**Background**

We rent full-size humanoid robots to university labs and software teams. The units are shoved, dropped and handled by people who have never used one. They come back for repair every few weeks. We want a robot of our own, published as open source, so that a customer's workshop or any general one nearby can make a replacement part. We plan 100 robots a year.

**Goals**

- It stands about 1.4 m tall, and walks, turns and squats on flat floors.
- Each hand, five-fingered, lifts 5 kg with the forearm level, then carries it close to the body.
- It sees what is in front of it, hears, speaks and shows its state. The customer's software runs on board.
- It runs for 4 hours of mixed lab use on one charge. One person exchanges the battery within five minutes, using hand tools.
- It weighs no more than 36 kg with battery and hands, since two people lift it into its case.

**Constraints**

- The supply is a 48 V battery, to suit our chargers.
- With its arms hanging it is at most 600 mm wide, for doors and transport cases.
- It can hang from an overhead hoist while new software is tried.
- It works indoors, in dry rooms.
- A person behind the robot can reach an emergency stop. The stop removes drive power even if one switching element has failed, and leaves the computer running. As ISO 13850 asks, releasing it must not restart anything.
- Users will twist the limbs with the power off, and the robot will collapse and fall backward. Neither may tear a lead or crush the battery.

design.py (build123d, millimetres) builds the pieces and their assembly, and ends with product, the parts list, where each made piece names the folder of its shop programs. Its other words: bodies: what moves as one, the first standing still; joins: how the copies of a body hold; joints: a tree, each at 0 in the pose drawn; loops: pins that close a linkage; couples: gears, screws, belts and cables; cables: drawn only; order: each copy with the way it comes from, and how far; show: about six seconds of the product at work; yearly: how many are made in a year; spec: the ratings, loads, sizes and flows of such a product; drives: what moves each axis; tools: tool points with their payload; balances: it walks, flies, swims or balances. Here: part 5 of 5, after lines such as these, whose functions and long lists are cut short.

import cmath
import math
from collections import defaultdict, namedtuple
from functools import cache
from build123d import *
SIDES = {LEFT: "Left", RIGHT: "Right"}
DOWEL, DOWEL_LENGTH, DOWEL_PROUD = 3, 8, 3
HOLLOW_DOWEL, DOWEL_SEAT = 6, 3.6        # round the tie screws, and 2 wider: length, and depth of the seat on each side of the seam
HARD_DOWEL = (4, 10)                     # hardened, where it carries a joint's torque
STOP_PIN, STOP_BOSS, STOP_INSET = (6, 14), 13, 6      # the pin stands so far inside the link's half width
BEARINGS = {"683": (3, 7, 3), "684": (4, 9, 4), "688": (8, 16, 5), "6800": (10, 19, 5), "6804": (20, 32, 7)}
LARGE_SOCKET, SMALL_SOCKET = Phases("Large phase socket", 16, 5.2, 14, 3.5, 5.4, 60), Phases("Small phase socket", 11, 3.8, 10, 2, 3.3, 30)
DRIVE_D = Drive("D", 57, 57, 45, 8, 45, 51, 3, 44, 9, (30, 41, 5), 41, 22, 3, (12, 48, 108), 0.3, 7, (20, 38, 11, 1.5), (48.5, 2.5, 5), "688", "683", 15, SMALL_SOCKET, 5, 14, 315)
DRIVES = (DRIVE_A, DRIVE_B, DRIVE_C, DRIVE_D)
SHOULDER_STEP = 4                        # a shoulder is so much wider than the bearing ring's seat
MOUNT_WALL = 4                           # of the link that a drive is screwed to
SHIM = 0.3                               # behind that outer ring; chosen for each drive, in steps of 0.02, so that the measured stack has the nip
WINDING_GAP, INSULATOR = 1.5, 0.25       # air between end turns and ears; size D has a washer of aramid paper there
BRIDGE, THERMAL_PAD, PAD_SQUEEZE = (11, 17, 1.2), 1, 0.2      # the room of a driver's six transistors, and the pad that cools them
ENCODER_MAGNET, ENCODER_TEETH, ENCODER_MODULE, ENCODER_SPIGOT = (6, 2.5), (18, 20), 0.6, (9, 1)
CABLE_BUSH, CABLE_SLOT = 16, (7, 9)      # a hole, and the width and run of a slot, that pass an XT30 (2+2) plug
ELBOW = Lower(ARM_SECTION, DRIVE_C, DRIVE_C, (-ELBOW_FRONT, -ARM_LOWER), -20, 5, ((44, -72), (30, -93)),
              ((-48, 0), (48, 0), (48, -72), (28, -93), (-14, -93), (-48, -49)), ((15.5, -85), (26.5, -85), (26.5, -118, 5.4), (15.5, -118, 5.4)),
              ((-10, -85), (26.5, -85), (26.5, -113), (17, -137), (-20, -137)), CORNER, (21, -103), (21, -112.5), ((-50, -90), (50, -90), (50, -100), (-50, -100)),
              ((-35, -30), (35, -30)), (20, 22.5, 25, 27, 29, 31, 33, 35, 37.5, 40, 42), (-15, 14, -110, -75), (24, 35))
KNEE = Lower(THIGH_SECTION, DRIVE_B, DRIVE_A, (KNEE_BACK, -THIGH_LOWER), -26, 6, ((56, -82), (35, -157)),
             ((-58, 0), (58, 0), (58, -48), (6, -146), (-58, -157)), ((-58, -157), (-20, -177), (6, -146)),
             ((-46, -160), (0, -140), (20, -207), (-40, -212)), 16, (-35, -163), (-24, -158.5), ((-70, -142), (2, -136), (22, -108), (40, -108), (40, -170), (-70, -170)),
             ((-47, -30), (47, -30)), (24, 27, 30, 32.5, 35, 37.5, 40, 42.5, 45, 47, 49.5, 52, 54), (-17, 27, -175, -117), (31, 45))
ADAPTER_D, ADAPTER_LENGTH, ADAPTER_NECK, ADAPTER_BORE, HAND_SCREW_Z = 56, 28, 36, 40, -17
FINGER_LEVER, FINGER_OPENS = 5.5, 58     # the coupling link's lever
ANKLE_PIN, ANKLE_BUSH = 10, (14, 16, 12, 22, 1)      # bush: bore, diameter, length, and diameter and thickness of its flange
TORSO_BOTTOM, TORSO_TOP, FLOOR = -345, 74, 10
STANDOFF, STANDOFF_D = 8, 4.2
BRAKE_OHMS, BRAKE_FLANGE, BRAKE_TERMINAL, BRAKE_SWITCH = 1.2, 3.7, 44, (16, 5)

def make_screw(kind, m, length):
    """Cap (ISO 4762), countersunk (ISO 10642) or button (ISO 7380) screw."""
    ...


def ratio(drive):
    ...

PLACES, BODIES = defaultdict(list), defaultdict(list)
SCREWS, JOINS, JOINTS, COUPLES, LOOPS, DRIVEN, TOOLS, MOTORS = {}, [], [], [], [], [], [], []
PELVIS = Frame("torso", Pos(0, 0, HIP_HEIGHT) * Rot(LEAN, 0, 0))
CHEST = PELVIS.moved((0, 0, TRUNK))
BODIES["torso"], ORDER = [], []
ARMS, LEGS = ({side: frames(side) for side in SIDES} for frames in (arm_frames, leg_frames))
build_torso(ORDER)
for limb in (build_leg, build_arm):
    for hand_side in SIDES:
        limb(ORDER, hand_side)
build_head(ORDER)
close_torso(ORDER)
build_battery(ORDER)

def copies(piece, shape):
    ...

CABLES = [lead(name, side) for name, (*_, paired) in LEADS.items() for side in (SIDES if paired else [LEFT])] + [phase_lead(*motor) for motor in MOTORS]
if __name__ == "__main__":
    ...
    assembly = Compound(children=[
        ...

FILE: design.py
        *copies("Button screw M2.5x8", make_screw("Button", 2.5, 8)),  # Button screw M2.5x8
        *copies("Button screw M3x6", make_screw("Button", 3, 6)),  # Button screw M3x6
        *copies("Button screw M3x8", make_screw("Button", 3, 8)),  # Button screw M3x8
        *copies("Button screw M4x8", make_screw("Button", 4, 8)),  # Button screw M4x8
        *copies("Button screw M5x12", make_screw("Button", 5, 12)),  # Button screw M5x12
        *copies("Cap screw M2.5x5", make_screw("Cap", 2.5, 5)),  # Cap screw M2.5x5
        *copies("Cap screw M2.5x6", make_screw("Cap", 2.5, 6)),  # Cap screw M2.5x6
        *copies("Cap screw M3x8", make_screw("Cap", 3, 8)),  # Cap screw M3x8
        *copies("Cap screw M3x10", make_screw("Cap", 3, 10)),  # Cap screw M3x10
        *copies("Cap screw M3x12", make_screw("Cap", 3, 12)),  # Cap screw M3x12
        *copies("Cap screw M3x16", make_screw("Cap", 3, 16)),  # Cap screw M3x16
        *copies("Cap screw M3x20", make_screw("Cap", 3, 20)),  # Cap screw M3x20
        *copies("Cap screw M3x25", make_screw("Cap", 3, 25)),  # Cap screw M3x25
        *copies("Cap screw M4x10", make_screw("Cap", 4, 10)),  # Cap screw M4x10
        *copies("Cap screw M4x12", make_screw("Cap", 4, 12)),  # Cap screw M4x12
        *copies("Cap screw M4x16", make_screw("Cap", 4, 16)),  # Cap screw M4x16
        *copies("Cap screw M4x20", make_screw("Cap", 4, 20)),  # Cap screw M4x20
        *copies("Cap screw M4x25", make_screw("Cap", 4, 25)),  # Cap screw M4x25
        *copies("Cap screw M4x35", make_screw("Cap", 4, 35)),  # Cap screw M4x35
        *copies("Cap screw M5x16", make_screw("Cap", 5, 16)),  # Cap screw M5x16
        *copies("Cap screw M5x20", make_screw("Cap", 5, 20)),  # Cap screw M5x20
        *copies("Cap screw M5x30", make_screw("Cap", 5, 30)),  # Cap screw M5x30
        *copies("Countersunk screw M3x10", make_screw("Countersunk", 3, 10)),  # Countersunk screw M3x10
        *copies("Countersunk screw M3x12", make_screw("Countersunk", 3, 12)),  # Countersunk screw M3x12
        *copies("Countersunk screw M3x16", make_screw("Countersunk", 3, 16)),  # Countersunk screw M3x16
        *copies("Countersunk screw M3x20", make_screw("Countersunk", 3, 20)),  # Countersunk screw M3x20
        *copies("Countersunk screw M4x12", make_screw("Countersunk", 4, 12)),  # Countersunk screw M4x12
        *copies("Countersunk screw M4x16", make_screw("Countersunk", 4, 16)),  # Countersunk screw M4x16
        *copies("Countersunk screw M4x20", make_screw("Countersunk", 4, 20)),  # Countersunk screw M4x20
        *copies("Countersunk screw M4x30", make_screw("Countersunk", 4, 30)),  # Countersunk screw M4x30
        *copies("Countersunk screw M4x35", make_screw("Countersunk", 4, 35)),  # Countersunk screw M4x35
        *copies("Countersunk screw M4x40", make_screw("Countersunk", 4, 40)),  # Countersunk screw M4x40
        *copies("Countersunk screw M5x10", make_screw("Countersunk", 5, 10)),  # Countersunk screw M5x10
        *copies("Countersunk screw M5x12", make_screw("Countersunk", 5, 12)),  # Countersunk screw M5x12
    ])

# ================================================================ the product
ALUMINIUM, BLACK, BRIGHT = "aluminium 6061-T6", "#26272a anodised aluminium", "aluminium"
PIECES = {}


def made(piece, material=ALUMINIUM, finish=BLACK, **more):
    PIECES[piece] = {"folder": piece.lower().replace(" ", "_"), "material": material, "finish": finish, **more}


def bought(piece, name, grams=None, finish=None, material=None, **more):
    PIECES[piece] = {"bought": name, **{k: v for k, v in (("grams", grams), ("finish", finish), ("material", material)) if v}, **more}


def thread(d, pitch, start, end, male=False):
    return {"male": male, "d": d, "pitch": pitch, "from": start, "to": end}


for word in SIDES.values():
    for piece in ("shoulder yoke", "shoulder cheek", "upper arm front", "upper arm rear", "elbow inner", "elbow outer", "elbow plate", "forearm inner", "forearm outer",
                  "hip yoke", "hip cheek", "lower thigh inner", "lower thigh outer", "knee plate", "shin inner", "shin outer", "pelvis half"):
        made(f"{word} {piece}")
for piece in ("Upper thigh front", "Upper thigh rear", "Ankle crank", "Foot bracket", "Foot", "Torso floor", "Torso side", "Shoulder wing", "Torso top",
              "Crossbar", "Chest panel", "Back panel"):
    made(piece)
for piece in ("Ankle link", "Wrist adapter"):
    made(piece, finish=BRIGHT)
for piece in ("Stub axle", "Ankle pin", "Ankle spacer"):
    made(piece, "stainless steel 303", "stainless steel")
for piece in ("Head shell", "Head bezel", "Pelvis cover", "Pelvis guard", "Battery case", "Battery lid", "Bumper", "Elbow cap", "Knee cap"):
    made(piece, "PA12", "#26272a plastic")
made("CAN carrier", "PA12", "#e050b4 plastic")
made("Belly panel", "aluminium 5052-H32")
made("Board tray", "aluminium 5052-H32", BRIGHT)
made("Sole", "rubber", "#d8d8d4 rubber")
made("Power board", "FR4", "#1f7a45 plastic")
made("CAN board", "FR4", "#1f7a45 plastic")

# Grams, in steel and copper at the sizes drawn: stator, magnet ring, ring gear, carrier, sun, roller bearing's rings; and the driver board.
DRIVE_GRAMS = {"A": (370, 142, 96, 158, 9, 48, 42, 36), "B": (196, 99, 62, 97, 7, 66, 54, 29), "C": (71, 54, 30, 48, 2.6, 18, 15, 16), "D": (58, 35, 32, 39, 3.5, 13, 11, 8)}
for size in DRIVES:
    unit, grams = f"Drive {size.name}", DRIVE_GRAMS[size.name]
    gearing = f"planetary reducer set {ratio(size):g}:1, {'/'.join(map(str, size.teeth))} teeth, module {size.module}, case-hardened, sun shifted +0.4"
    motor = f"frameless brushless motor 48 V, outrunner, stator {size.stator[1]} x {size.stator[2]}"
    roller = "sealed crossed roller bearing {} x {} x {}".format(*size.roller)
    made(f"{unit} housing")
    made(f"{unit} cover")
    made(f"{unit} output flange", "aluminium 7075-T6", BRIGHT)
    made(f"{unit} rotor hub", "aluminium 7075-T6", BRIGHT)
    made(f"{unit} stator carrier", "aluminium 7075-T6", BRIGHT)
    bought(f"{unit} stator", motor, grams[0], "copper", "copper")
    bought(f"{unit} magnet ring", motor, grams[1], "blackened steel", "steel")
    for part, mass in zip(("ring gear", "planet carrier", "sun gear"), grams[2:5]):
        bought(f"{unit} {part}", gearing, mass, "steel", "steel")
    for part, mass in zip(("outer", "inner"), grams[5:7]):
        bought(f"{unit} roller bearing {part} ring", roller, mass, "steel", "steel")
    bought(f"{unit} driver board", f"CAN motor driver 48 V with two 14-bit magnetic encoders, vernier wheel, three phase pins and two XT30 (2+2) plugs, shorting the phases for 10 s when the supply drops, size {size.name}", grams[7], "#1f7a45 plastic", "FR4")
    bought(f"{unit} shim", f"shim ring {size.roller[1] - SHOULDER_STEP} x {size.roller[1] - 0.2:g} x {SHIM}, from a set of 0.1 to 0.5", round(size.roller[1] / 75, 1), "steel", "spring steel")
for size, grams in ((LARGE_SOCKET, 3), (SMALL_SOCKET, 1)):
    bought(size.name, f"keyed three-pole crimp socket, {size.pin:g} mm contacts, {size.amps} A", grams, "#e0b020 plastic", "PA6-GF30")
bought("Insulating washer", f"insulating washer of aramid paper {DRIVE_D.stator[0] + 3.2:g} x {DRIVE_D.stator[1]} x {INSULATOR}", 0.2, "#e8dcc0 plastic", "phenolic laminate")
for number in BEARINGS:
    for part in ("outer", "inner"):
        bought(f"Bearing {number} {part} ring", f"BEARING {number}")
for piece, (kind, m, length) in SCREWS.items():
    bought(piece, {"Cap": "ISO4762", "Countersunk": "ISO10642", "Button": "ISO7380"}[kind] + f" M{m}x{length}", finish="blackened steel")
bought("Dowel", f"ISO2338 {DOWEL}x{DOWEL_LENGTH}")
bought("Hardened dowel", "hardened dowel pin ISO 8734 {} x {}".format(*HARD_DOWEL), 1, "steel", "bearing steel 100Cr6")
bought("Stop pin", "hardened dowel pin ISO 8734 {} x {}".format(*STOP_PIN), 3, "steel", "bearing steel 100Cr6")
bought("Encoder magnet", "MAGNET {}x{}".format(*ENCODER_MAGNET))
bought("Encoder pinion", f"encoder pinion, {ENCODER_TEETH[0]} teeth, module {ENCODER_MODULE}", 0.2, "white plastic", "PA6")
bought("Thermal pad", "self-adhesive thermal pad {} x {} x {}".format(*BRIDGE[:2], THERMAL_PAD), 0.5, "#9aa0a8 rubber", "silicone")
for m, grams in ((3, 0.5), (4, 0.6), (5, 0.8)):
    bought(f"Hollow dowel M{m}", f"hollow dowel pin {m + 2} x {m + 0.3} x {HOLLOW_DOWEL}", grams, "steel", "steel")
bought("Insert M3", "INSERT M3x4")
bought("Insert M2.5", "INSERT M2.5x4")
bought("Standoff", f"STANDOFF M3x{STANDOFF}")
bought("Ankle washer", "large washer 5.3 x 15 x 1.5", 2, "stainless steel", "stainless steel")
bought("Cable bush", f"slit cable grommet bush {CABLE_BUSH} x {CABLE_BUSH - 2} x {FLOOR}", 0.6, "black plastic", "PA6")
bought("Short cable bush", f"slit cable grommet bush {CABLE_BUSH} x {CABLE_BUSH - 2} x {MOUNT_WALL}", 0.3, "black plastic", "PA6")
for piece in ("Grommet strip", "Wrist grommet strip"):
    bought(piece, f"cable grommet strip {MOUNT_WALL} x 0.5, cut to length", 0.1, "black plastic", "PA6")
for piece, link in (("Elbow grommet strip", ELBOW), ("Knee grommet strip", KNEE)):
    bought(piece, f"cable grommet strip {link.top} x 0.5, cut to length", 0.3, "black plastic", "PA6")
bought("Link bush", "flanged plain bush 8 x 10 x 6", 1, "bronze", "phosphor bronze")
bought("Ankle bush", "flanged plain bush {} x {} x {}, PTFE-lined".format(*ANKLE_BUSH), 6, "bronze", "phosphor bronze")
bought("Link screw", "low-head shoulder screw 8 x M6", 6, "stainless steel", "stainless steel", threads=[thread(6, 1, (0, 0, 0), (0, 0, -6.5), True)])
bought("Eye bolt", "lifting eye bolt DIN 580 M8", 55, "stainless steel", "stainless steel", threads=[thread(8, 1.25, (0, 0, 0), (0, 0, -13), True)])
bought("Stop button", "latching emergency stop button 16 mm, 2 NC, 60 V 1 A", 18, "#c0281e plastic", "PC", threads=[thread(16, 1, (0, 0, 0), (0, 0, -10), True)])
bought("Brake resistor", f"aluminium-housed brake resistor {BRAKE_OHMS} ohm, rated 100 W and 1 kJ a pulse, with thermal switch 70 C (NC)", 120, "#c8a040 anodised aluminium", "aluminium")
bought("Power button", "latching push button 16 mm, 1 NO, 60 V 1 A", 12, "stainless steel", "stainless steel", threads=[thread(16, 1, (0, 0, 0), (0, 0, -10), True)])
bought("Charge socket", "keyed round panel socket GX16, 2 poles, 125 V 5 A", 10, "chrome", "zinc", threads=[thread(16, 1, (0, 0, 0), (0, 0, -10), True)])
bought("Button nut", "panel nut M16x1", 2, "black plastic", "PA6", threads=[thread(16, 1, (0, 0, 0), (0, 0, 3))])
bought("Inertial unit", "6-axis inertial unit, serial, 5 V 0.3 W", 6, "#c0281e plastic", "ABS")
bought("Cell pack", "lithium-ion cell pack 13S3P 21700, 48 V 12 Ah, with 80 A protection board (switch input, soft start, charge port), thermistor and XT90 socket", 2800, "#3a68b0 plastic", "steel")
bought("Display", "6.5 inch display 5 V 2 W with cover glass", 130, "#0b0d14 plastic", "glass")
bought("Camera", "camera module 5 V 0.5 W with wide lens", 6, "#0b0d14 plastic", "glass")
bought("Computer", "single-board computer 85 x 56, 5 V 8 W, with cooler, fan, and sound card with microphone and 2 W amplifier", 75, "#1f7a45 plastic", "FR4")
bought("Speaker", "speaker 28 mm 4 ohm 2 W", 9, "black plastic", "ABS")
HAND = "five-finger robot hand 48 V with linear actuators in the palm, CAN"
for word in SIDES.values():
    bought(f"{word} palm", HAND, 400, "chrome", "aluminium", threads=[thread(5, 0.8, (way * ADAPTER_BORE / 2, 0, HAND_SCREW_Z), (way * (ADAPTER_BORE / 2 - 12), 0, HAND_SCREW_Z)) for way in (1, -1)])
for piece, mass in (("Finger base", 13), ("Finger tip", 14), ("Finger link", 2), ("Thumb", 34)):
    bought(piece, HAND, mass, "chrome", "aluminium")


def both(**moves):
    return {f"{word.lower()} {name.replace('_', ' ')}": angle for word in SIDES.values() for name, angle in moves.items()}


def grip(word, angle):
    return {f"{word} finger {k}": -angle for k in range(1, 5)} | {f"{word} thumb": angle * 0.75}


def stride(word, lift):
    return {f"{word} {name}": lift * angle for name, angle in (("hip pitch", 45), ("knee", 55), ("ankle", 12), ("hip roll", 12), ("thigh yaw", 15))}


REST = {drive["joint"]: 0 for drive in DRIVEN}
REACH = REST | both(shoulder_pitch=55, elbow=-50, shoulder_roll=8, arm_yaw=-8) | {"right wrist": 80}
CARRY = REACH | both(shoulder_pitch=30, elbow=10) | grip("left", 10) | grip("right", 10)
WAVE = CARRY | {"left shoulder pitch": 125, "left shoulder roll": 45, "left arm yaw": 30, "left elbow": -25, "left wrist": -80} | grip("left", FINGER_OPENS)
SHOW = [{"move": move, "seconds": seconds} for move, seconds in (
    (REACH | grip("left", FINGER_OPENS) | grip("right", FINGER_OPENS), 1.2), (REACH | grip("left", 10) | grip("right", 10), 0.6),
    (CARRY | stride("left", 1), 1), (CARRY | stride("right", 1), 1), (WAVE, 1.2), (REST, 1.2))]

product = {"name": "Humanoid robot", "yearly": 100, "pieces": PIECES, "bodies": BODIES, "joins": JOINS, "joints": JOINTS, "loops": LOOPS, "couples": COUPLES,
           "drives": DRIVEN, "tools": TOOLS, "balances": True, "cables": CABLES, "order": ORDER, "show": SHOW,
           "spec": {"grams": 35000 + 2 * 550, "volts": 48, "run_hours": 4}}
